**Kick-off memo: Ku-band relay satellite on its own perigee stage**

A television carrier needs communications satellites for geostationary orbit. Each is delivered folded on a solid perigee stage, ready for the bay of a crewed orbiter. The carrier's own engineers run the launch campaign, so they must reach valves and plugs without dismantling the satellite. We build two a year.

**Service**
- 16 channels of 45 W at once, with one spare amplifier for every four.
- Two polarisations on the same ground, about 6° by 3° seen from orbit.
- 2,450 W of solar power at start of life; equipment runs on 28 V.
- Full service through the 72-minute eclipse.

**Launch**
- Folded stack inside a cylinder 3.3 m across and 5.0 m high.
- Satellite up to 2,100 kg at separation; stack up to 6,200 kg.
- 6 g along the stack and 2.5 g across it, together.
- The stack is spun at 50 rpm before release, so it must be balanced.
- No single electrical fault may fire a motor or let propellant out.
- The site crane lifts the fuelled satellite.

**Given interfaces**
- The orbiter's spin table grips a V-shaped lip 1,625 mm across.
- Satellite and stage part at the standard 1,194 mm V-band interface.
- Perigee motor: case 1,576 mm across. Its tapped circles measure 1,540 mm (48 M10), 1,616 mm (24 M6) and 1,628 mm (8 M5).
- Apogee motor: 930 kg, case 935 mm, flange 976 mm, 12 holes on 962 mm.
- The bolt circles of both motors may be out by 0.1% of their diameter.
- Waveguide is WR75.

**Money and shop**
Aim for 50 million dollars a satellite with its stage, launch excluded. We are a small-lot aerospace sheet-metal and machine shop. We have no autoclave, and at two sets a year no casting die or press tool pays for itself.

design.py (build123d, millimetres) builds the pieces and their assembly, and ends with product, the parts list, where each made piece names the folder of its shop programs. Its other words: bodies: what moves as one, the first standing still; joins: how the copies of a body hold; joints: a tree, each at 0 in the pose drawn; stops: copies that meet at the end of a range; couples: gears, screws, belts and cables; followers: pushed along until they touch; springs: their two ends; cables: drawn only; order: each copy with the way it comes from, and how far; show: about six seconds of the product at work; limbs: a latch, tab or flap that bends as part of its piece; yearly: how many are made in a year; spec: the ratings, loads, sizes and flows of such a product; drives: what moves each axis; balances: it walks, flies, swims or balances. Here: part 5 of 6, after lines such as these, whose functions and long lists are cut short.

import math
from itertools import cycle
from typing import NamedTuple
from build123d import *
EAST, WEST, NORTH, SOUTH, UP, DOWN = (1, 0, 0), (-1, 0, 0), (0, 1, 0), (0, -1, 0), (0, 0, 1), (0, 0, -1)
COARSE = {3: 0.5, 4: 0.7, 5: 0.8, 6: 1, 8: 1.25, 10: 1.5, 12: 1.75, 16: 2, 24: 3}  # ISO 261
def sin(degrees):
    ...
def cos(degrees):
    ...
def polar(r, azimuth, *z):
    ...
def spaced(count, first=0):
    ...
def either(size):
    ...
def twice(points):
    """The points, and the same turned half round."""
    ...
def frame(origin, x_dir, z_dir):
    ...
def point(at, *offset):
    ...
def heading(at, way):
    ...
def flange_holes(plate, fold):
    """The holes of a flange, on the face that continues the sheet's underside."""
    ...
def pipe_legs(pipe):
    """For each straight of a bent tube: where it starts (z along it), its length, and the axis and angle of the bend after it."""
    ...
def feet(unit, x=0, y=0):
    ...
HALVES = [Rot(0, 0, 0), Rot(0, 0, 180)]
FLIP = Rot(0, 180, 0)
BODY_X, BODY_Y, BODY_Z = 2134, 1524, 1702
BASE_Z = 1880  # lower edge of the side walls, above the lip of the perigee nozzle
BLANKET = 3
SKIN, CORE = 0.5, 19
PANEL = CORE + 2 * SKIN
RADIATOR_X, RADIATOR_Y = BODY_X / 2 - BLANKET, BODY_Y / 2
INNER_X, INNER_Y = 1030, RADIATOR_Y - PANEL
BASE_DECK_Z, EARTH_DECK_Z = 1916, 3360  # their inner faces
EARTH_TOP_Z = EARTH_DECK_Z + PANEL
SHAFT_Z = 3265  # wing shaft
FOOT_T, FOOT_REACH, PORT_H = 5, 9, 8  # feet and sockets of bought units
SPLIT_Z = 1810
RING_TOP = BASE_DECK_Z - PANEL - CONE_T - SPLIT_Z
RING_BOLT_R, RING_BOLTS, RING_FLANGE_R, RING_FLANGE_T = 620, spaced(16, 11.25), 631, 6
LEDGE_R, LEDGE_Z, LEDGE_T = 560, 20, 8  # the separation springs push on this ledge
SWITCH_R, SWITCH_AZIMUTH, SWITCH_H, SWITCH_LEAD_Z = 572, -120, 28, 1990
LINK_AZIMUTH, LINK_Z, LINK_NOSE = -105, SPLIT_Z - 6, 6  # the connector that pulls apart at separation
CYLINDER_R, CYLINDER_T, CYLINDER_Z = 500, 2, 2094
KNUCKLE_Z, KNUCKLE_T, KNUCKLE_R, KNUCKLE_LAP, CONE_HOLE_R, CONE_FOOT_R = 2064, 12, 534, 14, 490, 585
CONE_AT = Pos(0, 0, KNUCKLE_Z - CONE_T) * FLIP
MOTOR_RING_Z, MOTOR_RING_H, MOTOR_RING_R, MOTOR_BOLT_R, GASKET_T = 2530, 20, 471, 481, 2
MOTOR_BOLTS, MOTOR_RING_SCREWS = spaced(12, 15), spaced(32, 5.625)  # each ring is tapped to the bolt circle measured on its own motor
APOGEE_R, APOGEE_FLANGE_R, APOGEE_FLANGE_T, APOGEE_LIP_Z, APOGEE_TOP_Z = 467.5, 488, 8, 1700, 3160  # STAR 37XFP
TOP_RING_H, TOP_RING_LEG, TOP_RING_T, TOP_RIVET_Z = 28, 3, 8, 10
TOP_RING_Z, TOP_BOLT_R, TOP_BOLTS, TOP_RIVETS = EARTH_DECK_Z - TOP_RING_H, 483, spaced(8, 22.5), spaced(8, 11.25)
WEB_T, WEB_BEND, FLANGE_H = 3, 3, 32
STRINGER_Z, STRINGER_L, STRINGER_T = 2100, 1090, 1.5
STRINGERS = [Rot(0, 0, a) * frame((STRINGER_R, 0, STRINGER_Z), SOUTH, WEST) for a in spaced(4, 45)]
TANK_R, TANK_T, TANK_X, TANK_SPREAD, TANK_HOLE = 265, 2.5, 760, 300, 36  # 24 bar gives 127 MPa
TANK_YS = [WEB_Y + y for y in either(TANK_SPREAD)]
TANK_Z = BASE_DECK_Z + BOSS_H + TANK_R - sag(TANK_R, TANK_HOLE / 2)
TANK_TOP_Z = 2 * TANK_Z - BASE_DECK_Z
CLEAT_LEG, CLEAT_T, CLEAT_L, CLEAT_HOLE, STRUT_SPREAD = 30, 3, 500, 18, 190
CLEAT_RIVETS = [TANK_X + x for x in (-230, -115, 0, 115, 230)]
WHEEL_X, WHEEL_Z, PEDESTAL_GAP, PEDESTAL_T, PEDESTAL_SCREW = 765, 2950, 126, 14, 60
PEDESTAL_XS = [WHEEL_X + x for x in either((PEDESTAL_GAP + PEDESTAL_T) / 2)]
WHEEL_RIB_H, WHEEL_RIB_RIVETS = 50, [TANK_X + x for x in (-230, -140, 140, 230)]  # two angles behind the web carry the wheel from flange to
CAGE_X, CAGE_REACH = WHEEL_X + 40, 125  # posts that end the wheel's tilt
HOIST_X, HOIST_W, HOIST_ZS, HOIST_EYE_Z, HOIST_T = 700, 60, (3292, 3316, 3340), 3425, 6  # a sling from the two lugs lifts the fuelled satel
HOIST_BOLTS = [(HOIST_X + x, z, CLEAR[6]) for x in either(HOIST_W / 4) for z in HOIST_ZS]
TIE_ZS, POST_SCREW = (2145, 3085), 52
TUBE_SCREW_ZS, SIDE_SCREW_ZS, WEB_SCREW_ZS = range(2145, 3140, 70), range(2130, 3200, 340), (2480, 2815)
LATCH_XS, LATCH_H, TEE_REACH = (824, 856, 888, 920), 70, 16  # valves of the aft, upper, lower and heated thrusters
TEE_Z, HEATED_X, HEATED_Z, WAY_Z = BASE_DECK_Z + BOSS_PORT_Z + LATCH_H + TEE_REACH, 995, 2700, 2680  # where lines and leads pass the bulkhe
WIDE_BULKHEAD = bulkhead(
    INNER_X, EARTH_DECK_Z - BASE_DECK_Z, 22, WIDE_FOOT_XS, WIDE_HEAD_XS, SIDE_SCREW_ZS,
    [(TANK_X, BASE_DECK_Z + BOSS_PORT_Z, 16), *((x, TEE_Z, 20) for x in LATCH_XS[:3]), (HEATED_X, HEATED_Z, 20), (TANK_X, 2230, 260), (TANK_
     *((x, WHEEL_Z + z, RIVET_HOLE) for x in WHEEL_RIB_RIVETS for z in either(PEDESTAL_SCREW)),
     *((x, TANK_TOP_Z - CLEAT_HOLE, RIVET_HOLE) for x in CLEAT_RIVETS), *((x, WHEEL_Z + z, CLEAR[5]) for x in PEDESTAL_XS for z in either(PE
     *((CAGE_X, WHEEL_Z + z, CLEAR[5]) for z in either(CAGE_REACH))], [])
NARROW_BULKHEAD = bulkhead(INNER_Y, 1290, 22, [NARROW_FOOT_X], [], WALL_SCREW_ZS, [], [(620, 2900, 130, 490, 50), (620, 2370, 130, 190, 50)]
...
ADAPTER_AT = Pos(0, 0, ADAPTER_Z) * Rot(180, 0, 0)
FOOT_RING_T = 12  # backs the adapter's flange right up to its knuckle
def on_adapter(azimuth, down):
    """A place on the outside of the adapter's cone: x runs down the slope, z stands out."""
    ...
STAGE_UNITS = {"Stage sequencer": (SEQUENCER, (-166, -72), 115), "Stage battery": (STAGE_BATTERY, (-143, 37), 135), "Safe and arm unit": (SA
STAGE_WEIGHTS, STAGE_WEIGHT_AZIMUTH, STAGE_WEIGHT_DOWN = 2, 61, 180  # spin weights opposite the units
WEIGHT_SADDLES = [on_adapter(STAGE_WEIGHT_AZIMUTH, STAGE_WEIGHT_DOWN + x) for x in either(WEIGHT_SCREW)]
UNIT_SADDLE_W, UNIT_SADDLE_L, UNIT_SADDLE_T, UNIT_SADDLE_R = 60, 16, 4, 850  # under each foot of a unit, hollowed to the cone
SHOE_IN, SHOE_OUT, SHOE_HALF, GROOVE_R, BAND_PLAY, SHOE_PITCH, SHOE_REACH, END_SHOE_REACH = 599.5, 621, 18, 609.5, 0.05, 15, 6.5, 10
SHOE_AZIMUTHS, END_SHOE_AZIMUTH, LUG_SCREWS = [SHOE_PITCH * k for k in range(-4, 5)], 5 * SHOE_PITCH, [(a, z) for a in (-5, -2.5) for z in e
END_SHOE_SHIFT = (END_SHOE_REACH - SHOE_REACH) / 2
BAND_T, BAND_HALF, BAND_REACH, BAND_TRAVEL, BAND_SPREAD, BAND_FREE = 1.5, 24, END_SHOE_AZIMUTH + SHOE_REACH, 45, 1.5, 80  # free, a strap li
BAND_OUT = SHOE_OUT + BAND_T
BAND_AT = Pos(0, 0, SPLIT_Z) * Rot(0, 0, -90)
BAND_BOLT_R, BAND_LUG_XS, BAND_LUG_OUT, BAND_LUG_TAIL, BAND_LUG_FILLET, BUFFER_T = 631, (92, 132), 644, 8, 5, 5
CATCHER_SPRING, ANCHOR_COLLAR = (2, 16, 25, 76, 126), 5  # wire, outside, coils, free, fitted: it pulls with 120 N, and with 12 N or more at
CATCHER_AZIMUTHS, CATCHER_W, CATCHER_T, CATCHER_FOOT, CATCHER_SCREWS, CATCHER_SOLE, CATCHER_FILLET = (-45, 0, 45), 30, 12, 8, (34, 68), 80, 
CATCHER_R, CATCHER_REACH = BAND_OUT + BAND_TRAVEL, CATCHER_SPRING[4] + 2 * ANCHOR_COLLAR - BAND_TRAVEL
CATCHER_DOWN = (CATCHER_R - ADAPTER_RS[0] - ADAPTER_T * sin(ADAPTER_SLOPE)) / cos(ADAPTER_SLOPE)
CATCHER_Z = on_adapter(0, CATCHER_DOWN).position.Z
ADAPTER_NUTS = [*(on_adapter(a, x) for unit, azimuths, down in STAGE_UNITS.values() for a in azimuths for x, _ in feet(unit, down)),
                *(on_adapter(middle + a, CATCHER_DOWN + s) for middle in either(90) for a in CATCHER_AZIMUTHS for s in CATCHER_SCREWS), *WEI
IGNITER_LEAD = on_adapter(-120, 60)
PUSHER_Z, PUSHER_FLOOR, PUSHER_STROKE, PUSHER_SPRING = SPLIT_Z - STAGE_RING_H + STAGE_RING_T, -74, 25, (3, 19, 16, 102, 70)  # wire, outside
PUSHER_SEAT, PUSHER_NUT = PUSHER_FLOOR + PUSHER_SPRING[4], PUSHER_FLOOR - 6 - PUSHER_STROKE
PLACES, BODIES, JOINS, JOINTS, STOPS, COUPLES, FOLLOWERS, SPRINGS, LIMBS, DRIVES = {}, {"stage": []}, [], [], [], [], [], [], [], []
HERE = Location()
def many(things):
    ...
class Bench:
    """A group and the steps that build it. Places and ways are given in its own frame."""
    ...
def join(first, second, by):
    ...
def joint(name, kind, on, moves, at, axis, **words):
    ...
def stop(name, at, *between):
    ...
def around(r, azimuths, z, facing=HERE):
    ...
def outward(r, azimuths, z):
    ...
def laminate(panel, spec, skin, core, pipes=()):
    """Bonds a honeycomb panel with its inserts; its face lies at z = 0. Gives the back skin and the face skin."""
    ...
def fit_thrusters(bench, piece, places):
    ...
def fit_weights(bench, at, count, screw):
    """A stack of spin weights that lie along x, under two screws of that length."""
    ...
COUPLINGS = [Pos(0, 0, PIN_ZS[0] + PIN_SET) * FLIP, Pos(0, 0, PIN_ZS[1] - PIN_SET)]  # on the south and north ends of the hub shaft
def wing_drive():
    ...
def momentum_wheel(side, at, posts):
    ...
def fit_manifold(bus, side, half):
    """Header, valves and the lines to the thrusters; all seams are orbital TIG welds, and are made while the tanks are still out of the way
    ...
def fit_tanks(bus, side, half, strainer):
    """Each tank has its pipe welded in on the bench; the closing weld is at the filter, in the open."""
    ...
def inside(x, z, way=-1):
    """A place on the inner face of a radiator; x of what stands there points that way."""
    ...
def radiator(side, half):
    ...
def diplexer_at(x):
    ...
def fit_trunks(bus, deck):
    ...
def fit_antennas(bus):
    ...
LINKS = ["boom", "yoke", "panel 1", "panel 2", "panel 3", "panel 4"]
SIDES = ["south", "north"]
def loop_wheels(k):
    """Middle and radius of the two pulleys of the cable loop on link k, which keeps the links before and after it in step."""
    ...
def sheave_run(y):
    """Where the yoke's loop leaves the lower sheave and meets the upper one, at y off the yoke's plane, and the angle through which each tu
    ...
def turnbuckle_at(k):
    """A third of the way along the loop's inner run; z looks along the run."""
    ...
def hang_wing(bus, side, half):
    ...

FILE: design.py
# ---------------------------------------------------------------- the satellite, in the order of its build
def satellite():
    bus = Bench("satellite")
    cone = bus.put("Base cone", CONE_AT, UP)
    knuckle = bus.put("Knuckle ring", Pos(0, 0, KNUCKLE_Z), to=cone, by="weld")  # TIG, from outside, as is the cylinder's seam
    bus.put("Thrust cylinder", Pos(0, 0, CYLINDER_Z), to=knuckle, by="weld")
    bus.put("Aft ring", Pos(0, 0, SPLIT_Z), DOWN, 150, to=cone, by="weld")  # TIG, from inside
    bus.put("Separation switch", around(SWITCH_R, spaced(2, SWITCH_AZIMUTH), SPLIT_Z + LEDGE_Z + LEDGE_T), DOWN, 70)
    bus.put("Separation socket", Pos(polar(SWITCH_R, LINK_AZIMUTH, SPLIT_Z + LEDGE_Z + LEDGE_T)), DOWN, 70)
    bus.put("Motor ring", Pos(0, 0, MOTOR_RING_Z), travel=900)
    bus.screw(6, 16, outward(CYLINDER_R, MOTOR_RING_SCREWS, MOTOR_RING_Z + MOTOR_RING_H / 2))
    bus.put("Grommet", outward(CYLINDER_R - CYLINDER_T / 2, LEAD_HOLES, SHAFT_Z), travel=15)
    for at in STRINGERS:
        bus.put("Stringer", at, heading(at, DOWN), 50)
    bus.rivet(STRINGER_T + CYLINDER_T, STRINGER_RIVETS)
    chord = Bench("drive support", CHORD_AT)
    plate = chord.put("Drive chord")
    chord.put("Clinch nut", around(DRIVE_BOLT_R, DRIVE_BOLTS, 0, FLIP), travel=10, to=plate, by="press")
    chord.take(wing_drive(), UP, 250)
    chord.screw(5, 12, around(DRIVE_BOLT_R, DRIVE_BOLTS, CHORD_T + 6))
    bus.take(chord, UP, 200)
    bus.rivet(4.35, CHORD_RIVETS)
    bus.put("Top ring", Pos(0, 0, TOP_RING_Z))
    bus.rivet(5.1, outward(CYLINDER_R, TOP_RIVETS, TOP_RING_Z + TOP_RIVET_Z))

    deck = Bench("base deck", Pos(0, 0, BASE_DECK_Z))
    laminate(deck, BASE_DECK, "Base deck skin", "Base deck core")
    bus.take(deck, UP, 1500)
    bus.screw(5, 20, around(RING_BOLT_R, RING_BOLTS, SPLIT_Z + RING_TOP - RING_FLANGE_T, FLIP))
    fit_weights(bus, Pos(*LOW_WEIGHT_AT, BASE_DECK_Z), 1, 30)
    posts = {}
    for side, azimuth in (("east", 0), ("north", 90), ("west", 180), ("south", 270)):
        piece, spec = ("Narrow bulkhead", NARROW_BULKHEAD) if azimuth % 180 else ("Wide bulkhead", WIDE_BULKHEAD)
        web = Bench(f"{side} bulkhead", Rot(0, 0, azimuth) * WIDE_AT)
        plate = web.put(piece)
        web.put("Clinch nut", [hole * Pos(0, 0, WEB_T) for fold in spec.folds[2:] for hole in flange_holes(spec, fold)], travel=10, to=plate, by="press")
        if spec is WIDE_BULKHEAD:
            top = TANK_TOP_Z - BASE_DECK_Z
            for z, way in ((0, -1), (WEB_T, 1)):
                web.put("Tank cleat", frame((TANK_X - way * CLEAT_L / 2, top, z), (0, 0, way), (way, 0, 0)), (0, 0, way))
            web.rivet(WEB_T + 2 * CLEAT_T, [Pos(x, top - CLEAT_HOLE, WEB_T + CLEAT_T) for x in CLEAT_RIVETS])
            seats = [Pos(CAGE_X, WHEEL_Z + z - BASE_DECK_Z, 0) for z in either(CAGE_REACH)]
            posts[side] = web.put("Cage post", [at * Pos(0, 0, WEB_T) for at in seats])
            web.screw(5, 12, [at * FLIP for at in seats])
            rows = [WHEEL_Z + z - BASE_DECK_Z for z in either(PEDESTAL_SCREW)]
            web.put("Wheel rib", [frame((TANK_X - CLEAT_L / 2, row - CLEAT_HOLE, 0), DOWN, EAST) for row in rows], DOWN)
            web.rivet(WEB_T + CLEAT_T, [Pos(x, row, WEB_T) for x in WHEEL_RIB_RIVETS for row in rows])
            web.put("Hoist lug", Pos(HOIST_X, HOIST_EYE_Z - BASE_DECK_Z, -HOIST_T), DOWN)
            web.screw(6, 20, [Pos(x, z - BASE_DECK_Z, -HOIST_T) * FLIP for x, z, _ in HOIST_BOLTS])
            web.put("Lock nut M6", [Pos(x, z - BASE_DECK_Z, WEB_T) for x, z, _ in HOIST_BOLTS], travel=15)
            web.put("Line clip", [Pos(x, z - BASE_DECK_Z, 0) * (FLIP if way > 0 else Pos(0, 0, WEB_T)) for x, z, way in LINE_CLIPS], to=plate)
        bus.take(web, polar(1, azimuth, 0), 600)
        bus.screw(5, 12, [web.at * hole * Pos(0, 0, WEB_T) for hole in flange_holes(spec, spec.folds[1])])
    for half in HALVES:  # the strips come up from below, through the motor ring
        bus.put("Nut strip", [half * frame((CYLINDER_R - CYLINDER_T - 0.04 - NUT_STRIP_T / 2, 0, z - NUT_STRIP_END), SOUTH, UP) for z in TUBE_SCREW_ZS[::3]], heading(half, WEST), 40)
    bus.screw(5, 12, BULKHEAD_SCREWS)
    bus.rivet(WEB_T + CYLINDER_T, BULKHEAD_RIVETS)
    for side, half in zip(("east", "west"), HALVES):
        fit_tanks(bus, side, half, fit_manifold(bus, side, half))
        bus.take(momentum_wheel(side, half * PIVOT_AT, posts[side]), heading(half, SOUTH), 700)
        bus.screw(5, 20, [half * WIDE_AT * Pos(x, WHEEL_Z + z - BASE_DECK_Z, -CLEAT_T) * FLIP for x in PEDESTAL_XS for z in either(PEDESTAL_SCREW)])
        fit_thrusters(bus, "Thruster", [half * Pos(x, y, BASE_DECK_Z - PANEL) * FLIP for x, y in AFT_THRUSTERS])

    for side, half, coupling in zip(SIDES, HALVES, COUPLINGS):
        tube = bus.put(f"{side.title()} torque tube", half * frame((0, -TUBE_END_Y, SHAFT_Z), WEST, NORTH), heading(half, SOUTH), 900, "wing shaft")
        bus.put("Spring pin", Pos(point(DRIVE_AT * coupling, 0, 0, COUPLING_L + PIN_SET)), travel=30, body="wing shaft", to=tube, by="press")
        bus.take(radiator(side, half), heading(half, SOUTH), 400)
        bus.put("Spring pin", half * Pos(0, PIN_SET - TUBE_END_Y, SHAFT_Z), travel=30, body="wing shaft", to=tube, by="press")
        bus.screw(5, 30, [half * RADIATOR_AT * Pos(x, z, 0) for x, z in RADIATOR_SCREWS if abs(x) < INNER_X and z < EARTH_DECK_Z - BASE_Z])
    deck = Bench("earth deck", Pos(0, 0, EARTH_TOP_Z))
    _, face = laminate(deck, EARTH_DECK, "Earth deck skin", "Earth deck core")
    deck.put("Top blanket", to=face)  # taped
    deck.put("Sensor post", [Pos(x, y) for x, y in twice(feet(SUN_SENSOR, *ON_DECK["Sun sensor"][1]))], travel=30)
    for units, lie in ((ON_DECK, HERE), (UNDER_DECK, Pos(0, 0, -PANEL) * Rot(180, 0, 0))):
        for piece, (unit, at) in units.items():
            deck.mount(piece, unit, [half * Pos(*at, DECK_LIFTS.get(piece, 0)) * lie for half in HALVES])
    bus.take(deck, UP, 350)
    bus.screw(5, 30, [Pos(x, y, EARTH_TOP_Z) for x, y in EARTH_DECK.spools])
    fit_trunks(bus, face)
    for side, half in zip(("east", "west"), HALVES):
        panel = Bench(f"{side} panel", half * SIDE_AT)
        laminate(panel, SIDE_PANEL, "Side panel skin", "Side panel core")
        fit_thrusters(panel, "Thruster", [Pos(y, z, 0) for y, z in lifted(SIDE_THRUSTERS)])
        bus.take(panel, heading(half, EAST), 150)
        bus.screw(5, 30, [panel.at * Pos(y, z, 0) for y, z in SIDE_PANEL.spools])
    bus.screw(5, 30, [half * RADIATOR_AT * Pos(x, z, 0) for half in HALVES for x, z in RADIATOR_SCREWS if abs(x) > INNER_X or z > EARTH_DECK_Z - BASE_Z])
    fit_antennas(bus)

    blankets = [bus.put("Aft blanket", Pos(0, 0, BASE_Z - BLANKET), DOWN)]
    corner = math.degrees(math.atan2(BODY_Y, BODY_X))
    bus.put("Seam tape", [half * Rot(0, 0, a) * Pos(SEAM_R, 0, BASE_Z - BLANKET - SEAM_T) for half in HALVES for a in either(corner)], DOWN, to=blankets)
    for side, half in zip(SIDES, HALVES):
        hang_wing(bus, side, half)
    bus.put("Hydrazine", [half * Pos(TANK_X, y, TANK_Z) for half in HALVES for y in TANK_YS], in_place="poured")  # pumped in through the fill valves
    seats = [half * SIDE_AT * Pos(y, z, 0) for half in HALVES for y, z in lifted(TRIM_WEIGHTS)]
    for at in seats:
        bus.put("Trim weight", at * frame((0, -TRIM_L / 2, TRIM_T / 2), WEST, NORTH), heading(at, UP), 30)
    bus.screw(5, 20, [at * Pos(0, z, TRIM_T) for at in seats for z in either(TRIM_SCREW)])
    hems = [half * frame((RADIATOR_X, 0, BASE_Z), NORTH, EAST) for half in HALVES]
    for copy in [*blankets, *bus.put("Side blanket", hems), *bus.put("Valance", hems)]:
        for side in SIDES:
            join(copy, f"{side.title()} radiator core-1", "glue")  # taped to the radiator's edge, and peeled off for service
    bus.put("Motor gasket", Pos(0, 0, MOTOR_RING_Z - GASKET_T), DOWN, 800)
    bus.put("Apogee motor", way=DOWN, travel=1500)
    bus.screw(6, 25, around(MOTOR_BOLT_R, MOTOR_BOLTS, MOTOR_RING_Z - GASKET_T - APOGEE_FLANGE_T, FLIP))
    return bus


# ---------------------------------------------------------------- the perigee stage, and the band that holds the satellite on it
def stage_adapter():
    top = Bench("adapter", body="stage")
    cone = top.put("Stage adapter", ADAPTER_AT, UP)
    top.put("Stage ring", Pos(0, 0, SPLIT_Z), to=cone, by="weld")  # TIG, from outside
    top.put("Foot ring", Pos(0, 0, MOTOR_TOP_Z + ADAPTER_T), travel=400)
    top.put("Clinch nut", [at * Pos(0, 0, -ADAPTER_T) * FLIP for at in ADAPTER_NUTS], travel=10, to=cone, by="press")
    top.put("Grommet", IGNITER_LEAD * Pos(0, 0, -ADAPTER_T / 2), travel=15)
    top.put("Separation plug", Pos(polar(SWITCH_R, LINK_AZIMUTH, PUSHER_Z)), travel=40)
    for k, at in enumerate(around(PUSHER_R, PUSHERS, PUSHER_Z)):
        name = f"pusher {k + 1}"
        housing = top.put("Pusher housing", at, to="Stage ring-1")
        spring = top.put("Pusher spring", at * Pos(0, 0, PUSHER_FLOOR), travel=120)
        pusher = top.put("Pusher", at, travel=160, body=name)
        nut = top.put("Lock nut M8", at * Pos(0, 0, PUSHER_NUT) * FLIP, travel=20, body=name)
        joint(name, "slide", "stage", name, at, UP, range=(0, PUSHER_STROKE))
        stop(name, PUSHER_STROKE, nut, housing)
        FOLLOWERS.append({"joint": name, "between": [pusher, "Aft ring-1"], "toward": 1})
        SPRINGS.append({"copy": spring, "from": ["stage", point(at, 0, 0, PUSHER_FLOOR)], "to": [name, point(at, 0, 0, PUSHER_SEAT)]})
    for piece, (unit, azimuths, down) in STAGE_UNITS.items():
        saddles = [on_adapter(a, x) for a in azimuths for x, _ in feet(unit, down)]
        for at in saddles:
            top.put("Unit saddle", at * frame((-UNIT_SADDLE_L / 2, 0, 0), NORTH, EAST), heading(at, UP), 30)
        top.mount(piece, unit, [on_adapter(a, down) * Pos(0, 0, UNIT_SADDLE_T) for a in azimuths])
    for at in WEIGHT_SADDLES:
        top.put("Unit saddle", at * frame((-UNIT_SADDLE_L / 2, 0, 0), NORTH, EAST), heading(at, UP), 30)
    fit_weights(top, on_adapter(STAGE_WEIGHT_AZIMUTH, STAGE_WEIGHT_DOWN) * Pos(0, 0, UNIT_SADDLE_T), STAGE_WEIGHTS, 50)
    return top


def fit_strap_end(band, end):
    """End shoe, lug and buffer, at the end that lies toward +y of the frame end. Gives the copies."""
    axis = end * frame((0, BAND_BOLT_R, 0), NORTH, EAST)
    shoe = band.put("End shoe", end * Rot(0, 0, END_SHOE_AZIMUTH + END_SHOE_SHIFT), heading(end, SOUTH), 50)
    lug = band.put("Band lug", end * Pos(0, 0, -SHOE_HALF), heading(end, NORTH), 50)
    screws = band.screw(6, 20, [end * at for a, z in LUG_SCREWS for at in outward(BAND_OUT + BAND_LUG_TAIL, [END_SHOE_AZIMUTH + a], z)])
    return [shoe, lug, *screws, band.put("Bolt buffer", axis * Pos(0, 0, BAND_LUG_XS[0] - BUFFER_T), WEST, 20, to=lug)]


BAND_OPEN = {f"{side} {part}": value for side in SIDES for part, value in (("band", BAND_TRAVEL), ("left end", BAND_SPREAD), ("right end", BAND_SPREAD))}

def close_band(stack):
    bolts, carried = {}, {}
    for side, half in zip(SIDES, HALVES):
        body, at = f"{side} band", half * BAND_AT
        band, ends = Bench(body, at, body), {1: f"{side} left end", 0: body, -1: f"{side} right end"}
        strap = band.put("Half band", Pos(0, 0, -BAND_HALF))
        for a in SHOE_AZIMUTHS:
            shoe, seat = band.put("Band shoe", Rot(0, 0, a), polar(-1, a, 0), 30), outward(BAND_OUT, [a], 0)
            fixing = band.put("Spring anchor", seat, travel=15) if a in CATCHER_AZIMUTHS else band.screw(5, 10, seat)
            carried.setdefault((side, (a > 0) - (a < 0)), []).extend([shoe, *fixing])
        axes = {way: frame((0, way * BAND_BOLT_R, 0), NORTH, EAST) for way in (1, -1)}
        for way, axis in axes.items():
            carried[side, way] += fit_strap_end(band, Rot(90 - 90 * way, 0, 0))
            if side == "south":
                bolts[way] = [band.place("Bolt cartridge", axis, body), band.place("Bolt stub", axis * FLIP, "north band")]
                band.steps.append({"put": bolts[way], "from": heading(at, WEST), "travel": 80})
        stack.take(band, heading(at, EAST), 700)
        for way, axis in axes.items():
            nut = stack.put("Lock nut M10", at * axis * Pos(0, 0, BAND_LUG_XS[1]), travel=20, body=body)
            root = polar(BAND_OUT - BAND_T / 2, way * SHOE_PITCH / 2, 0)
            LIMBS.append({"name": ends[way], "of": strap, "box": [(0, min(root[1], way * BAND_OUT), -1), (BAND_OUT, max(root[1], way * BAND_OUT), 2 * BAND_HALF + 1)],
                          "at": point(at, *root), "axis": (0, 0, -way), "range": (0, BAND_SPREAD), "with": [*carried[side, way], nut, bolts[way][0] if side == "south" else bolts[-way][1]]})
        posts = []
        for a in CATCHER_AZIMUTHS:
            line = at * outward(BAND_OUT + ANCHOR_COLLAR, [a], 0)[0]
            spring = stack.put("Catcher spring", line, travel=30)
            catcher = Bench(f"{side} catcher {a}", half * Rot(0, 0, a - 90) * frame((CATCHER_R, CATCHER_W / 2, CATCHER_Z), EAST, SOUTH), "stage")
            posts.append(catcher.put("Band catcher"))
            catcher.put("Spring anchor", frame((CATCHER_REACH, SPLIT_Z - CATCHER_Z, CATCHER_W / 2), NORTH, WEST), travel=15)
            stack.take(catcher, heading(line, UP), 200)
            stack.screw(5, 16, [half * on_adapter(a - 90, CATCHER_DOWN + down) * Pos(0, 0, CATCHER_FOOT) for down in CATCHER_SCREWS])
            SPRINGS.append({"copy": spring, "from": [ends[(a > 0) - (a < 0)], point(line, 0, 0, 0)], "to": ["stage", point(line, 0, 0, CATCHER_SPRING[4])]})
        joint(body, "slide", "stage", body, at, EAST, range=(0, BAND_TRAVEL), holds_by=bolts[1])
        stop(body, BAND_TRAVEL, strap, posts[1])


def launch_stack():
    stack = Bench("stack", body="stage")
    motor = stack.put("Perigee motor")
    girth = Bench("girth ring", body="stage")
    shelf = girth.put("Girth shelf", Pos(0, 0, GIRTH_Z - GIRTH_T))
    skirt = girth.put("Girth band", Pos(0, 0, GIRTH_Z), to=shelf, by="weld")  # TIG, stitched
    for a in SPLICE_AZIMUTHS:
        girth.put("Girth splice", Rot(0, 0, a) * Pos(0, 0, GIRTH_Z + (GIRTH_H - GIRTH_SPLICE.height) / 2), polar(1, a, 0), 20, to=skirt)
    stack.take(girth, DOWN, 1100)
    stack.put("Washer screw M5x12", around(GIRTH_BOLT_R, GIRTH_BOLTS, GIRTH_Z - GIRTH_T, FLIP), travel=20)
    drum = stack.put("Drum blanket", Pos(0, 0, HOOP_Z + HOOP_H), DOWN, 1000, to=motor)  # this and the waist blanket are laced on
    upper = stack.put("Upper hoop", Pos(0, 0, HOOP_Z) * Rot(0, 0, -120), DOWN, 500, to=motor)  # sprung onto the case and bonded; its gap lies at the back
    stack.put("Hoop strap", Pos(0, 0, HOOP_STRAP_Z), polar(1, HOOP_STRAP.seam - HOOP_STRAP.arc / 2, 0), 60, to=upper)
    stack.put("Waist blanket", Pos(0, 0, AFT_SKIRT_Z + SKIRT_RING_H), DOWN, 500, to=motor)
    stack.put("Skirt ring", Pos(0, 0, AFT_SKIRT_Z), DOWN, 400)
    stack.screw(10, 35, around(SKIRT_BOLT_R, SKIRT_BOLTS, AFT_SKIRT_Z - SKIRT_RING_T, FLIP))
    stack.put("Aft shield", Pos(0, 0, SHIELD_Z), DOWN, 300)
    stack.screw(5, 12, around(SKIRT_BOLT_R, SHIELD_SCREWS, SHIELD_Z + SHIELD_TOP - SHIELD_T, FLIP))
    for at in LUGS:
        stack.put("Restraint lug", at, heading(at, EAST))
    stack.screw(6, 25, [at * Pos(LUG_BASE, y, LUG_H / 2) * Rot(0, 90, 0) for at in LUGS for y in either(LUG_SCREW)])
    stack.put("Umbilical", outward(SKIRT_RING_R, [UMBILICAL_AZIMUTH], UMBILICAL_Z))
    stack.put("Raceway", Rot(0, 0, RACEWAY_AZIMUTH) * frame((RACEWAY_R, 0, RACEWAY_Z), SOUTH, WEST), polar(1, RACEWAY_AZIMUTH, 0), to=drum)  # bonded to the case through slits in the blanket
    stack.put("Exit cone", way=DOWN)
    stack.take(stage_adapter(), UP, 300)
    stack.put("Washer screw M6x30", around(ADAPTER_BOLT_R, ADAPTER_BOLTS, MOTOR_TOP_Z + ADAPTER_T + FOOT_RING_T), travel=35)  # drawn to 12 kN once the stage ring runs true to the motor
    # The satellite flies free; it is guided by the ring's spigot for 4 mm only
    joint("separation", "slide", "stage", "bus", Pos(0, 0, SPLIT_Z), UP, range=(0, 900), comes_out=True, holds_by=["Band shoe-5", "Aft ring-1"], after=BAND_OPEN)
    stack.take(satellite(), UP, 300)
    stop("separation", 0, "Aft ring-1", "Stage ring-1")
    close_band(stack)
    return stack.steps


ORDER = launch_stack()


# ================================================================ harness, coaxial lines, heater tapes and the wings' cable loops
CABLES = []
POWER, SIGNAL, COAX, FIRING = "#c9541e plastic", "#f2f1f4 plastic", "copper", "#d9b326 plastic"


def lead(d, finish, path, at=HERE, body="bus", radius=0):
    """A cable past the corners of path, which are rounded. A body's name in the path holds for the corners after it."""
    corners, through = [], []
    for step in path:
        body, corners = (step, corners) if isinstance(step, str) else (body, corners + [(body, Vector(point(at, *step)))])
    for k, (body, here) in enumerate(corners):
        legs = [(corners[n][1] - here, way) for n, way in ((k - 1, -1), (k + 1, 1)) if 0 <= n < len(corners)]
        reach = max(1, (radius or 3.3 * d) / math.tan(math.radians(legs[0][0].get_angle(legs[1][0])) / 2)) if len(legs) == 2 else 0
        for leg, way in legs:
            spot = [round(v, 2) for v in here + leg.normalized() * min(reach, leg.length - 0.5)]
            if not through or math.dist(spot, through[-1][1]) > 0.4:
                through.append([body, spot, [round(v, 4) for v in leg.normalized() * way]])
    CABLES.append({"d": d, "finish": finish, "through": through})


def wall(x, z, depth):
    """A place at this depth from the inner face of the south radiator."""
    return (x, depth - INNER_Y, z)


def socket(unit, k, x, z, way=-1, aside=0):
    return point(RADIATOR_AT * inside(x, z, way), unit.ports[k][0] + aside, unit.ports[k][1], unit.height + PORT_H)


def plug(name, k, copy=0, aside=0):
    unit, places = UNITS[name]
    return socket(unit, k, *places[copy], aside=aside)


def rise(port, depth):
    return [port, wall(port[0], port[2], depth)]


def hop(a, b, depth, *via):
    return [*rise(a, depth), *(wall(x, z, depth) for x, z in via), *rise(b, depth)[::-1]]


def from_box(x, k, aside, depth, drop=45):
    """Out of socket k of the box at x, and up to depth."""
    x, _, z = mouth = point(RADIATOR_AT * inside(x, BOX_Z), SOCKET_XS[k] + aside, -CASE_W / 2 - SOCKET_OUT, PAD_H + BOARD_T + SOCKET_H / 2)
    return [mouth, (x, mouth[1], z - drop), wall(x, z - drop, depth)]


def deck_port(name, half=HERE):
    unit, at = (ON_DECK | UNDER_DECK)[name]
    lie = Pos(*at, EARTH_TOP_Z + DECK_LIFTS[name]) if name in ON_DECK else Pos(*at, EARTH_DECK_Z) * Rot(180, 0, 0)
    return [point(half * lie, *unit.ports[0], unit.height + PORT_H + out) for out in (20, 0)]


def wire_repeater(half):
    over_deck = EARTH_TOP_Z + 22
    for way, first in ((1, 0), (-1, 5)):
        amplifiers = [[socket(AMPLIFIER, k, way * AMPLIFIER_X, z, way) for k in range(3)] for z in AMPLIFIER_ZS]
        for k, (output, drive, _) in enumerate(amplifiers):
            channel, feed = plug("Output multiplexer", first + k), plug("Input multiplexer", first + k)
            lead(6, COAX, hop(output, channel, 125) if way > 0 else hop(output, channel, 150, (-60, channel[2])), half)
            lead(3.6, COAX, hop(feed, drive, 170, (60, feed[2])) if way > 0 else hop(feed, drive, 112), half)
        supplies = [[(x, y, z + aside) for aside in either(3)] for _, _, (x, y, z) in amplifiers]
        for (_, a), (b, _) in zip(supplies, supplies[1:]):
            lead(5, POWER, hop(a, b, 105), half)
        source = plug("Power regulator", 8 if way > 0 else 6)
        lead(6, POWER, hop(source, supplies[0][0], 135, *([(700, 2545)] if way > 0 else [(50, 2710), (-540, 2710), (-700, 2620)])), half)
    for k in range(2):
        lead(3.6, COAX, hop(plug("Receiver", 0, k), plug("Input multiplexer", 10 + k), 108 + 12 * k), half)
        x = -RF_HOLE[0] + 7 * k
        lead(6, COAX, [*rise(plug("Receiver", 1, k), 130), wall(x, 3290, 130), wall(x, over_deck, 130), *RECEIVE[half is HALVES[1]]], half)
        lead(3, POWER, hop(plug("Receiver", 2, k), socket(AMPLIFIER, 2, -AMPLIFIER_X, AMPLIFIER_ZS[2 + k], aside=-4), 100), half)


def to_diplexer(half, x, *via):
    """Over the earth deck to a diplexer's socket, as the radiator's frame has it."""
    px, py, pz = point(diplexer_at(x), *DIPLEXER.ports[0], DIPLEXER.height + PORT_H)
    return [point(half, *p) for p in [*((vx, vy, EARTH_TOP_Z + 25) for vx, vy in via), (math.copysign(200, x), py, pz + 25), (px, py, pz + 25), (px, py, pz)]]


RECEIVE = [to_diplexer(HALVES[0], -HORN_X, (-560, -450), (-560, 380)), to_diplexer(HALVES[1], HORN_X, (400, 600))]  # each repeater listens on the horn that the other sends by


def wire_power(half):
    top = BATTERY_T + 1 + CELL_L + PORT_H
    for n, (x, z) in enumerate(BATTERIES):
        posts = [point(RADIATOR_AT * inside(x, z), cx + way * end, cy, top) for cx, cy, way in BATTERY_CELLS for end in either(POST_X)]
        for a, b in zip(posts[1::2], posts[2::2]):
            lead(4, "copper", hop(a, b, top + 14), half)
        for k, post in enumerate((posts[0], posts[-1])):
            port, level = plug("Power regulator", (2, 0, 4)[n] + k), 2345 + 25 * (n + k)
            over = [wall(-65, level, top + 22), wall(-65, level, 150), wall(60, level, 150)]
            lead(6, POWER, hop(post, port, top + 22) if x > 0 else [*rise(post, top + 22), *over, *rise(port, 150)[::-1]], half)
    ring_side = lambda way: [wall(way * 21, SHAFT_Z, 85), wall(way * 62, SHAFT_Z, 85)]
    array = plug("Power regulator", 7)
    lead(10, POWER, [*ring_side(1), wall(62, 2760, 85), wall(62, 2660, 140), *rise(array, 140)[::-1]], half)
    lead(6, POWER, [*rise(plug("Power regulator", 9), 122), *from_box(BOX_X, 0, 10, 122)[::-1]], half)
    lead(6, POWER, [*rise(plug("Power regulator", 10), 122), wall(80, 2325, 122), wall(-540, 2325, 122), *from_box(-BOX_X, 0, -10, 122)[::-1]], half)
    lead(5, SIGNAL, [*from_box(BOX_X, 0, -10, 115, 70), *rise(plug("Attitude processor", 1), 115)[::-1]], half)
    lead(5, SIGNAL, [*from_box(-BOX_X, 0, 10, 110, 70), *rise(plug("Command unit", 0), 110)[::-1]], half)
    lead(5, POWER, [*from_box(-BOX_X, 0, 0, 100, 30), wall(-540, 2340, 100), wall(540, 2340, 100), *from_box(BOX_X, 0, -5, 100, 30)[::-1]], half)  # from the separation switch, on to the drives
    lead(4, FIRING, [*from_box(-BOX_X, 1, -14, 145), wall(-545, 2500, 145), wall(-545, 3215, 145), wall(-130, SHAFT_Z, 85), ring_side(-1)[0]], half)


def tie_regulators():
    """Bus, return and data link, and the three links that put each south pack of 11 cells in series with its north pack."""
    south, z = rise(plug("Power regulator", 11), 215), 2680
    north = [point(HALVES[1], *p) for p in (*rise(plug("Power regulator", 11), 185), wall(150, z, 150), wall(-150, z, 150))]
    lead(14, POWER, [*south, wall(TANK_X, z, 330), (TANK_X, INNER_Y - 330, z), *north[::-1]])


def wire_control(half):
    riser = lambda k, z: wall(548 + 9 * k, z, 150)
    side = 1 if half is HALVES[0] else -1
    for k in range(2):  # the stepper's winding, then the potentiometer
        z, reach, along = SHAFT_Z + 5 * k - 1, (25, 22)[k], (LEAD_Z, CUP_END + POT_T / 2)[k]
        there = [point(half * DRIVE_AT, -side * r, dz, along) for r, dz in ((120, z - SHAFT_Z), (reach, 0))]
        lead((5, 3)[k], (POWER, SIGNAL)[k], [*from_box(BOX_X, 1 - k, 12 * (1 - k), 150), riser(k, 2500), riser(k, z), polar(620, -LEAD_AZIMUTH, z), polar(440, -LEAD_AZIMUTH, z), *there], half)
    foot = SADDLE_OVER - FEEDTHROUGH_L
    case, over = f"{'east' if half is HALVES[0] else 'west'} wheel case", WHEEL_BEARING_ZS[0] + WHEEL_STATOR_H
    lead(3, POWER, [point(PIVOT_AT, 0, -r, SADDLE_OVER + z) for r, z in ((37, over), (37, over + 11), (FEEDTHROUGH_R, over + 11), (FEEDTHROUGH_R, WHEEL_PLATE))], half, case)
    lead(5, POWER, [case, *(point(PIVOT_AT, 0, -FEEDTHROUGH_R, foot - out) for out in (0, 22)), "bus", point(PIVOT_AT, 0, -200, foot - 22),
                    (600, -400, 2720), riser(2, 2620), riser(2, 2500), *from_box(BOX_X, 1, 0, 150)[::-1]], half)
    end = PEDESTAL_GAP / 2 + PEDESTAL_T + ACTUATOR_L
    lead(4, POWER, [*(point(PIVOT_AT, end + out, 0, 0) for out in (0, 25)), point(PIVOT_AT, end + 25, -200, 40), (615, -400, 2720), riser(3, 2620), riser(3, 2500), *from_box(BOX_X, 1, -12, 150)[::-1]], half)
    x, depth = SENSOR_HOLE[0], INNER_Y - SENSOR_HOLE[1]
    mast = lambda k, *zs: [wall(x + 6 * k - 6, z, depth) for z in zs]
    start = lambda k, aside=0: rise(plug("Attitude processor", k, aside=aside), depth)
    lead(4, SIGNAL, [*start(0), *mast(2, 2400, deck_port("Earth sensor")[0][2]), *deck_port("Earth sensor")], half)
    lead(4, SIGNAL, [*start(2), *mast(1, 2400, 3200), *deck_port("Gyro package")], half)
    lead(3, SIGNAL, [*start(3, -3), *mast(0, 2400, 3315), wall(-x, 3315, depth), wall(-x, deck_port("Sun sensor")[0][2], depth), *deck_port("Sun sensor")], half)
    lead(3, POWER, [*start(3, 3), *mast(-1, 2400, 3302), wall(-150, 3302, depth), *deck_port("Magnetic torquer")], half)
    mouth = OMNI_TIP_X + OMNI_TIP_L + OMNI_ROD.length
    across = [(-800, -700, EARTH_TOP_Z + 12), (mouth + 60, -700, EARTH_TOP_Z + 12)] if half is HALVES[0] else [(760, 500, EARTH_TOP_Z + 12), (760, -690, EARTH_TOP_Z + 12)]
    z = OMNI_Z + (3 if half is HALVES[0] else -3)
    outside = [*across, (mouth + 60, -700, z - 100), (mouth + 60, OMNI_Y, z), (OMNI_TIP_X + OMNI_TIP_L + 30, OMNI_Y, z)]
    lead(3.6, COAX, [*rise(plug("Command unit", 1), depth), wall(10 - x, 2400, depth), wall(10 - x, EARTH_TOP_Z + 12, depth), *(point(half, *p) for p in outside)], half)


def through_cone(start, azimuth, up):
    """From a switch or socket on the aft ring's ledge, and out through the base cone."""
    base = SPLIT_Z + LEDGE_Z + LEDGE_T + SWITCH_H
    return [polar(SWITCH_R, start, base), polar(SWITCH_R, start, base + 20), *(polar(r, azimuth, z) for r, z in ((505, 1945), (505, SWITCH_LEAD_Z + up), (600, SWITCH_LEAD_Z + up)))]


def wire_propulsion(half):
    """For the east manifold and thrusters, whose firing box is on the north radiator."""
    box = lambda k, aside, depth=130: [(-x, -y, z) for x, y, z in from_box(-BOX_X, k, aside, depth)]
    back, trunk = INNER_X + PANEL - THRUSTER_BACK, lambda k, z: (880 + 4 * k, 612, z)
    for k, (y, z) in enumerate(SIDE_THRUSTERS):
        past = [(800, 60, WAY_Z + 5 * k), (800, -60, WAY_Z + 5 * k)] * (y < 0)
        lead(3, FIRING, [*box(1, 4 * k - 6), trunk(k, 2400), trunk(k, WAY_Z - 20), *past, (back + 25, y, z + 45), (back + 25, y, z + 13)], half)
    for k, (x, y) in enumerate(AFT_THRUSTERS):
        top, low = BASE_DECK_Z - PANEL + THRUSTER_BACK, AFT_LINE_Z - 19
        past = [(572, 440, low), (572, y + 60, low)] * (y < 0)
        lead(3, FIRING, [*box(1, 10 + 4 * k), (560, 612, 2200), (560, 612, low), *past, (x - 40, y, top - 22), (x - 13, y, top - 22)], half)
    lock = [point(PIVOT_AT, -PEDESTAL_GAP / 2 - PEDESTAL_T - PULLER_L - out, LOCK_Y, 0) for out in (25, 0)]
    lead(3, FIRING, [*box(1, 19), trunk(4, 2400), trunk(4, WAY_Z - 20), (720, 60, WAY_Z), (720, -45, WAY_Z), (lock[0][0], -45, WAY_Z + 80), *lock], half)
    for name, line in (THRUSTER_LINES | HEATED_LINES).items():  # a heater tape of 2 W a metre lies along each line
        if "heated" not in name or name.startswith("East") == (half is HALVES[0]):
            onward = math.copysign(1, line.corners[-1][1])
            aside = Vector(0, 1, -onward) if "heated" in name else Vector(0, onward, 1 if name.startswith("Aft") else -1)
            last, length, _, _ = pipe_legs(line)[-1]
            lead(1.5, POWER, [tuple(aside * 4.5 + corner) for corner in (*line.corners[:-1], point(last, 0, 0, length - UNION_L))], half, radius=LINE_BEND)
    floor = lambda k: [(975 + 4 * k, 612, 2200), (975 + 4 * k, 560, 1975), (975 + 4 * k, 130, 1975)]
    for k, x in enumerate(LATCH_XS):
        lead(3, FIRING, [*box(1, -10 - 3 * k), *floor(k), (x, 110, HEADER_Z + 45), (x, HEADER_Y + 14, HEADER_Z + 45)], half)
    lead(3, SIGNAL, [*box(0, 4), *floor(4)[:2], (1016, 130, HEADER_Z), (1016, HEADER_Y + 11, HEADER_Z)], half)
    lead(4, SIGNAL, [*through_cone(SWITCH_AZIMUTH + 180, SWITCH_AZIMUTH + 180, -3), (540, 625, SWITCH_LEAD_Z), (540, 625, 2200), *box(0, -4, 117)[::-1]], half)
    lead(4, FIRING, [*box(1, 17, 150), (556, 592, 2500), (556, 592, SHAFT_Z), polar(620, LEAD_AZIMUTH, SHAFT_Z), polar(40, LEAD_AZIMUTH, SHAFT_Z), polar(40, LEAD_AZIMUTH, APOGEE_TOP_Z)], half)


def wire_heaters(half):
    """One fused branch for the panel's heaters, and one for the two nearest tanks and for the valves, lines and thrusters of one manifold."""
    tops = [plug("Power regulator", 12), *(wall(x, z, THERMOSTAT_H) for x, z in PANEL_HEATERS)]
    ways = [(112,), (70,), (70, (-560, 2330), (-560, 2520)), (92,), (92,), (92,), (92, (530, 2520), (530, 2760))]
    for a, b, way in zip(tops, tops[1:], ways):
        lead(3, POWER, hop(a, b, *way), half)
    start, west = rise(plug("Power regulator", 13), 165), [wall(x, 2335, 165) for x in (440, -560)]
    for over, x, y in (([wall(560, 2490, 165)], TANK_X, TANK_YS[0]), (west, -TANK_X, -TANK_YS[1])):
        thermostat = [point(Pos(x, y, TANK_Z) * TANK_HEATER_AT, 0, 0, THERMOSTAT_H + out) for out in (50, 0)]
        lead(3, POWER, [*start, *over, wall(over[-1][0], 2010, 165), *thermostat], half)
    valve = [(-LATCH_XS[3], -y, HEADER_Z + 32) for y in (110, HEADER_Y + 14)]
    lead(3, POWER, [*start, *west, wall(-560, 2230, 130), (-996, -612, 2200), (-996, -560, 1975), (-996, -130, 1975), *valve], half)


def wire_link():
    """Ground power, battery charge and the test link come from the stage's umbilical."""
    lead(6, POWER, [*through_cone(LINK_AZIMUTH, SWITCH_AZIMUTH, 3), wall(-530, SWITCH_LEAD_Z, 140), wall(-530, 2325, 140), wall(350, 2325, 140), *rise(plug("Power regulator", 12), 140)[::-1]])


def wire_heated_thrusters():
    """The north regulator switches heater and valve of each heated thruster together."""
    for k, (x, z) in enumerate(HEATED_THRUSTERS):
        over = [(700, 2560 - 8 * k)] if x > 0 else [(50, 2725 + 8 * k), (-560, 2725 + 8 * k)]
        valve = [wall(x - math.copysign(reach, x), z, 28) for reach in (34, 13)]
        lead(5, POWER, [*rise(plug("Power regulator", 8 if x > 0 else 6, aside=4 - 8 * (k % 2)), 120), *(wall(*p, 120) for p in over), wall(valve[0][0], z, 120), *valve], HALVES[1])


def wire_wing(side, half):
    bodies, (boom, yoke) = [f"{side} {link}" for link in LINKS], LINK_YS[:2]
    back = lambda k: LINK_YS[k] + (PANEL / 2 + 4.5) * (1 if k % 2 else -1)
    diode_x = lambda k: DIODE_XS[k % 2]
    box_end = lambda k, way: (diode_x(k), back(k), DIODE_Z + way * DIODE_BOX[1] / 2)
    arm = lambda x: (x, yoke + 16, YOKE_ARM_Z + (x - TUBE_X - BOOM_TUBE["w"] / 2) / math.tan(math.radians(YOKE_ANGLE)))
    lead(7, POWER, ["wing shaft", (0, -RADIATOR_Y - SLIP_Z + 12, SHAFT_Z), (0, boom - 16, SHAFT_Z), bodies[0], (0, boom - 16, SHAFT_Z - 60), (TUBE_X, boom - 16, SHAFT_Z - 140), (TUBE_X, boom - 16, 2500),
                    (0, boom - 16, 2410), (0, boom, 2360), (0, boom, ELBOW_Z - 30), bodies[1], (0, yoke, ELBOW_Z - 30), (0, yoke, 2350), (0, yoke + 16, 2395), arm(120), arm(diode_x(2)),
                    (diode_x(2), yoke + 16, HIGH_HINGE_Z + 25), bodies[2], (diode_x(2), back(2), HIGH_HINGE_Z + 25), box_end(2, 1)], half, radius=21.5)
    for k in range(2, len(LINKS) - 1):
        way, turn = (1, HIGH_HINGE_Z + 25) if k % 2 else (-1, LOW_HINGE_Z - 8)
        lead(6, POWER, [bodies[k], box_end(k, way), (diode_x(k), back(k), turn), bodies[k + 1], (diode_x(k + 1), back(k + 1), turn), box_end(k + 1, way)], half)
    for k in range(2, len(LINKS)):  # plus and minus of the cells, through the panel
        for dz in either(2):
            lead(2.5, POWER, [(diode_x(k), LINK_YS[k] + y, DIODE_Z + dz) for y in either(PANEL / 2)], half, bodies[k])
    face, edge = WING_Y - CELL_T - 2, PANEL_W / 2 + 8
    for z, way in zip(TIE_ZS, (-1, 1)):
        y, x = LINK_YS[-1] - PULL_Z, HEAD_D / 2 + PULLER_L
        lead(3, FIRING, [(x, y, z), (x + 25, y, z), (x + 70, face, z), (edge, face, z), (edge, back(5), z), (diode_x(5) + 70, back(5), DIODE_Z + 15 * way), (diode_x(5) + DIODE_BOX[0] / 2, back(5), DIODE_Z + 15 * way)], half, bodies[-1])
    for k in range(len(LINKS) - 1):
        (inner, r0), (outer, r1) = loop_wheels(k)
        up = math.copysign(1, inner.Z - outer.Z)
        wrap = lambda centre, r, angles: [[bodies[k], point(half, *(centre + (0, r * cos(a), up * r * sin(a)))), heading(half, (0, -sin(a), up * cos(a)))] for a in angles]
        runs, barrel = {1: [], -1: []}, turnbuckle_at(k)  # what each run passes, from the inner pulley outward
        runs[1] = [(point(barrel, 0, 0, z), heading(barrel, UP)) for z in either(TURNBUCKLE_L / 2)]
        if k == 1:
            for run in runs:
                low, high, turn = sheave_run(run * SHEAVE_Y)
                slant, (first, last) = (-sin(turn), 0, cos(turn)), (point(axle, x, run * SHEAVE_Y, 0) for axle, x in zip(SHEAVE_AXLES, (SHEAVE_R, -SHEAVE_R)))
                runs[run] = [(first, UP), (tuple(low), slant), *runs[run], (tuple(high), slant), (last, UP)]
        passed = {run: [[bodies[k], point(half, *at), heading(half, [-run * v for v in along])] for at, along in runs[run][::-run]] for run in runs}
        loop = [*wrap(outer, r1, [0]), *passed[1], *wrap(inner, r0, range(0, 181, 45)), *passed[-1], *wrap(outer, r1, range(180, 351, 34))]
        loop[-1][0] = bodies[k + 1]
        CABLES.append({"d": SYNC_D, "finish": "stainless steel", "through": loop})


def wire_stage():
    def port(name, copy, k, aside=0):
        unit, azimuths, down = STAGE_UNITS[name]
        x, y = unit.ports[k]
        seat = on_adapter(azimuths[copy], down) * Pos(0, 0, UNIT_SADDLE_T)
        return [point(seat, x, y + aside, unit.height + PORT_H + out) for out in (0, 18)], point(seat, unit.length / 2 + 45, y + aside, unit.height + PORT_H + 18), azimuths[copy]

    def round_cone(start, end, down):
        (a, over_a, first), (b, over_b, last) = start, end
        count = math.ceil(abs(last - first) / 9)
        return [*a, over_a, *(point(on_adapter(first + (last - first) * k / count, down), 0, 0, 12) for k in range(1, count)), over_b, *b[::-1]]

    for k in range(2):
        lead(4, POWER, round_cone(port("Stage battery", k, 0), port("Stage sequencer", k, 1), 300), body="stage")
        lead(4, FIRING, round_cone(port("Stage sequencer", k, 1 - k, 3), port("Safe and arm unit", 0, 1, 6 * k - 3), 312), body="stage")
        for x in (-1, 1):  # each sequencer fires one initiator of each bolt
            ends, _, first = port("Stage sequencer", k, k, -3)
            arc = [polar(740 + 6 * k, a, 1775) for a in range(first + 12 * x, -90 + 78 * x, 8 * x)]
            y = -20 - 10 * k
            lead(4, FIRING, [*ends, *arc, (x * 700, -70, 1790), "south band", (x * 675, y, SPLIT_Z), (x * (BAND_BOLT_R + 13), y, SPLIT_Z)], body="stage")
    lead(5, SIGNAL, round_cone(port("Stage sequencer", 0, 2, 3), port("Stage sequencer", 1, 2), 288), body="stage")
    top = BARREL_ZS[1] + DOME_DEPTH + 14
    lead(5, FIRING, [*port("Safe and arm unit", 0, 0)[0], *(point(IGNITER_LEAD, 0, 3.5, z) for z in (60, -45)), polar(400, -120, top - 20), polar(80, -120, top - 4)], body="stage")
    ends, over, first = port("Stage sequencer", 0, 2, -3)
    tail = [polar(SWITCH_R, LINK_AZIMUTH, PUSHER_Z - 2 * STAGE_RING_T - down) for down in (45, 0)]
    lead(6, POWER, [*ends, over, *(point(on_adapter(a, 276), 0, 0, 12) for a in range(first + 8, -120, 9)), *(point(IGNITER_LEAD, 0, -3.5, z) for z in (40, -45)), *tail], body="stage")
    waist = [polar(CASE_R + 9, a, 820) for a in range(UMBILICAL_AZIMUTH + 7, RACEWAY_AZIMUTH + 356, 6)]
    climb = [polar(r, RACEWAY_AZIMUTH, z) for r, z in ((HOOP_R + 7, 835), (HOOP_R + 7, 928), (803, 962), (803, GIRTH_Z - 14), (GIRTH_R + 7, GIRTH_Z - 14), (GIRTH_R + 7, GIRTH_Z + GIRTH_H + 12), (800, 1520))]
    ends, over, _ = port("Stage sequencer", 0, 2)
    lead(6, "#2b2830 plastic", [*(polar(SKIRT_RING_R + 28, UMBILICAL_AZIMUTH, UMBILICAL_Z + up) for up in (24, 70)), *waist, *climb, point(on_adapter(-155, 310), 0, 0, 14), over, *ends[::-1]], body="stage")


for side, half in zip(SIDES, HALVES):
    for wire in (wire_repeater, wire_power, wire_control, wire_propulsion, wire_heaters):
        wire(half)
    wire_wing(side, half)
tie_regulators()
wire_heated_thrusters()
wire_link()
wire_stage()

# ================================================================ what the pieces are made of, and what is bought
SHEET, BAR, HARD, TUBE, TITANIUM, STAINLESS = "aluminium 5052-H32", "aluminium 6061-T6", "aluminium 7075-T6", "aluminium 6063-T6", "titanium grade 2", "stainless steel 304"
PULLER = "pyrotechnic pin puller actuator with a dry-filmed 10 mm pin, 4000 N, two initiators 5 A with series resistors of 4.7 ohms"
WHITE, GREY, BLACK, AMBER, CELL_BLUE = "#f2f1f4 paint", "#8d8b98 paint", "#17151c paint", "#d99a26 paint", "#9c9fd0 paint"


def made(material, finish, *names):
    return {name: {"folder": name.lower().replace(" ", "_"), "material": material, "finish": finish} for name in names}


def bought(what, grams, material, finish, *names, **words):
    """One unit, with the grams of each of its parts."""
    return {name: {"bought": what, "grams": mass, "material": material, "finish": finish, **words} for name, mass in zip(names, many(grams))}


def standard(prefix, code):
    return {name: {"bought": code + name.removeprefix(prefix).split(" ")[0]} for name in PLACES if name.startswith(prefix)}


def thread(d, z0, z1, male=True, pitch=None):
    return {"male": male, "d": d, "pitch": pitch or COARSE[d], "from": (0, 0, z0), "to": (0, 0, z1)}


def taps(bores):
    return [{"male": False, "d": b.d, "pitch": COARSE[b.d], "from": b.at, "to": tuple(Vector(b.at) + Vector(b.along) * b.depth)} for b in bores if b.kind == "tap"]


def guide_threads(ports):
    return taps([bore for port in ports for bore in guide_taps(port)])


def honeycomb(name, panel, grams_per_m2):
    x0, y0, x1, y1 = panel.corners
    return bought(f"vented aluminium honeycomb core {CORE} mm with film adhesive, {grams_per_m2} g/m2, cut for the {name.lower()}", round((x1 - x0) * (y1 - y0) * grams_per_m2 / 1e6, -1), "aluminium", BLACK, f"{name} core")


PIECES = {
    **made(SHEET, "aluminium", "Base cone", "Thrust cylinder", "Stringer", "Wide bulkhead", "Narrow bulkhead", "Drive chord", "Base deck skin", "Earth deck skin", "Side panel skin",
           "Battery plate", "Case lid", "Wheel lid", "Rim rib", "Mast base", "Feed plate"),
    **made(SHEET, BLACK, "South radiator skin", "North radiator skin", "Solar panel skin", "Rod bracket", "Hoop strap"),
    **made(SHEET, WHITE, "Girth shelf", "Girth band", "Girth splice", "Aft shield", "Raceway", "Stage adapter"),
    **made(SHEET, "gold", "Rear shell", "Long stand", "Cross stand"),
    **made(BAR, "aluminium", "Insert", "Spool", "Aft ring", "Knuckle ring", "Motor ring", "Top ring", "Foot ring", "Unit saddle", "Band catcher", "Pusher housing", "Output housing",
           "Bearing plate", "Motor cup", "Stub housing", "Wheel base", "Wheel hub", "Wheel saddle", "Pivot pedestal", "Board case", "Feed horn", "Spring arbor", "Hinge pulley", "Root pulley", "Hold post",
           "Post pad", "Snubber post", "Snubber block", "Boom snubber", "Yoke snubber", "Fairlead", "Cage post", "Sensor post", "Nut strip"),
    **made(BAR, GREY, "Upper hoop", "Skirt ring", "Restraint lug"),
    **made(BAR, WHITE, "Rim band", "Stage ring"),
    **made(HARD, "aluminium", "Hinge fork", "Hinge tongue", "Left tongue", "Root bracket", "Hold cup", "Hoist lug", "Band shoe", "End shoe", "Band lug"),
    **made(HARD, "gold", "Release head"),
    **made(TUBE, "aluminium", "Tank strut", "Tank cleat", "Wheel rib", "Cell sleeve", "South torque tube", "North torque tube", "Feed mast"),
    **made(TUBE, BLACK, "Boom tube", "Boom rung", "Yoke root", "Yoke socket", "Yoke arm", "Yoke beam", "Command rod"),
    **made(TITANIUM, "titanium", "Tank half", "Tank boss", "Tank vane", "Header", "Long pipe", "Short pipe", *LINES, "Tie rod"),
    **made(STAINLESS, "stainless steel", "Hub shaft", "Rotor shaft", "Stub shaft", "Wheel spindle", "Flywheel", "Pusher", "Stub spacer", "Wheel spacer", "Spin weight", "Trim weight"),
    **made("stainless spring steel 301", "stainless steel", "Hinge spring", "Root spring", "Half band"),
    **made("spring steel", "blackened steel", "Pusher spring", "Catcher spring"),
    **made("brass C260", BLACK, "Waveguide", "Crossed waveguide"),
    **made("copper", BLACK, "South trunk", "North trunk"),
    **made("rubber FKM", "black rubber", "Snubber pad"),
    **made("phenolic laminate", "#7a4a21 plastic", "Motor gasket", "Shell rib", "Low rib"),
    **made("fabric", "gold", "Side blanket", "Valance", "Top blanket", "Dish blanket"),
    **made("fabric", "#f2f1f4 plastic", "Aft blanket", "Seam tape", "Drum blanket", "Waist blanket", "Sunshield", "Front shell"),
    **made("FR4", "#1d6b3a plastic", "Drive board", "Firing board"),
    # the densest core lies under the tanks and the hold posts
    **honeycomb("Base deck", BASE_DECK, 2000), **honeycomb("South radiator", RADIATOR, 2000), **honeycomb("North radiator", RADIATOR, 2000),
    **honeycomb("Earth deck", EARTH_DECK, 1250), **honeycomb("Side panel", SIDE_PANEL, 1250), **honeycomb("Solar panel", SOLAR_PANEL, 750), **honeycomb("Tip panel", TIP_PANEL, 750),
    **bought("STAR 63D solid perigee motor, loaded, with igniter, in an aramid case with aluminium skirt rings", 3470000, "aluminium", WHITE, "Perigee motor",
             threads=[*taps(MOTOR_TAPS), thread(NOZZLE_THREAD, THROAT_Z, THROAT_Z + NOZZLE_ENGAGE + 8, False, 4)]),
    **bought("carbon-phenolic exit cone in gold foil, for the STAR 63D", 29000, "phenolic laminate", "gold", "Exit cone", inside=BLACK, threads=[thread(NOZZLE_THREAD, THROAT_Z, THROAT_Z + NOZZLE_ENGAGE, True, 4)]),
    **bought("STAR 37XFP solid apogee motor, loaded, with safe-and-arm, and two igniters 5 A with series resistors of 4.7 ohms", 930000, "titanium", "titanium", "Apogee motor"),
    **bought("hydrazine, high purity, 50 litres", 50000, "liquid", "clear", "Hydrazine", prop=True),
    **bought("propellant filter 10 micron with tee", 160, "titanium", "titanium", "Filter"),
    **bought("pressure transducer 30 bar, 28 V", 45, "titanium", "titanium", "Pressure sensor"),
    **bought("latching solenoid valve with an opening and a closing coil, 28 V 8 W, and a 1 W heater with thermostat", 170, "titanium", "titanium", "Latch valve"),
    **bought("propellant fill and drain valve", 28, "titanium", "titanium", "Fill valve"),
    **bought("helium fill and vent valve", 20, "titanium", "titanium", "Helium valve"),
    **bought("cushioned pipe clip 16 mm on a stand-off", 25, "aluminium", "aluminium", "Pipe clamp"),
    **bought("butt-weld tee for 1/4 inch tube", 5, "titanium", "titanium", "Tee"),
    **bought("insulating stand-off clip for 1/4 inch tube, to be bonded", 14, "PEEK", "#b9a98c plastic", "Line clip"),
    **bought("waveguide support WR75, to be bonded", 22, "aluminium", "aluminium", "Guide clip"),
    **bought("polyimide foil heater 28 V 10 W with thermostat, thermal cut-out and thermistor", 30, "polyimide", AMBER, "Tank heater"),
    **bought("polyimide strip heater 28 V 70 W with thermostat, thermal cut-out and thermistor", 15, "polyimide", AMBER, "Panel heater"),
    **bought("catalytic hydrazine thruster 0.9 N with 1/4 inch compression union, valve 28 V 8 W, and valve and bed heaters 4 W with thermostat and thermal cut-out", 330, "stainless steel", "stainless steel", "Thruster"),
    **bought("electrically heated hydrazine thruster 0.4 N with 1/4 inch compression union, valve and valve heater, 28 V 500 W with thermostat and thermal cut-out", 480, "stainless steel", "stainless steel", "Heated thruster"),
    **bought("strain wave reducer size 25, 100:1, component set", 190, "steel", "steel", "Flexspline", threads=taps(FLEX_TAPS)),
    **bought("strain wave reducer size 25, 100:1, component set", [260, 190], "steel", "steel", "Circular spline", "Wave generator"),
    **bought("frameless stepper motor 1.8 degree, with a main and a spare two-phase winding, 28 V 0.4 A, 0.22 N m", [280, 100], "steel", "copper", "Stepper stator", "Stepper rotor"),
    **bought("hollow-shaft potentiometer 10 k with index contact", [34, 6], "aluminium", BLACK, "Potentiometer", "Potentiometer hub"),
    **bought("slip ring, 12 power rings of 8 A and 12 signal rings, with 1 mm of end float", [380, 200], "aluminium", "gold", "Slip ring", "Slip ring rotor"),
    **bought("frameless brushless motor with Hall sensors, 28 V 2.5 A, 0.1 N m", [320, 120], "steel", "copper", "Wheel stator", "Wheel magnets"),
    **bought("hermetic feedthrough socket M12, 9 pins of 5 A, with an O-ring under its flange and a pump-out tube", 25, "stainless steel", "gold", "Feedthrough", threads=[thread(12, 0, -WHEEL_PLATE)]),
    **bought("geared stepper actuator with potentiometer, 28 V 0.3 A, 10 N m", [680, 30], "aluminium", BLACK, "Pivot actuator", "Pivot output"),
    **bought("spherical plain bearing GE8C, dry", [4, 4], "steel", "steel", "Hinge ball", "Hinge race"),
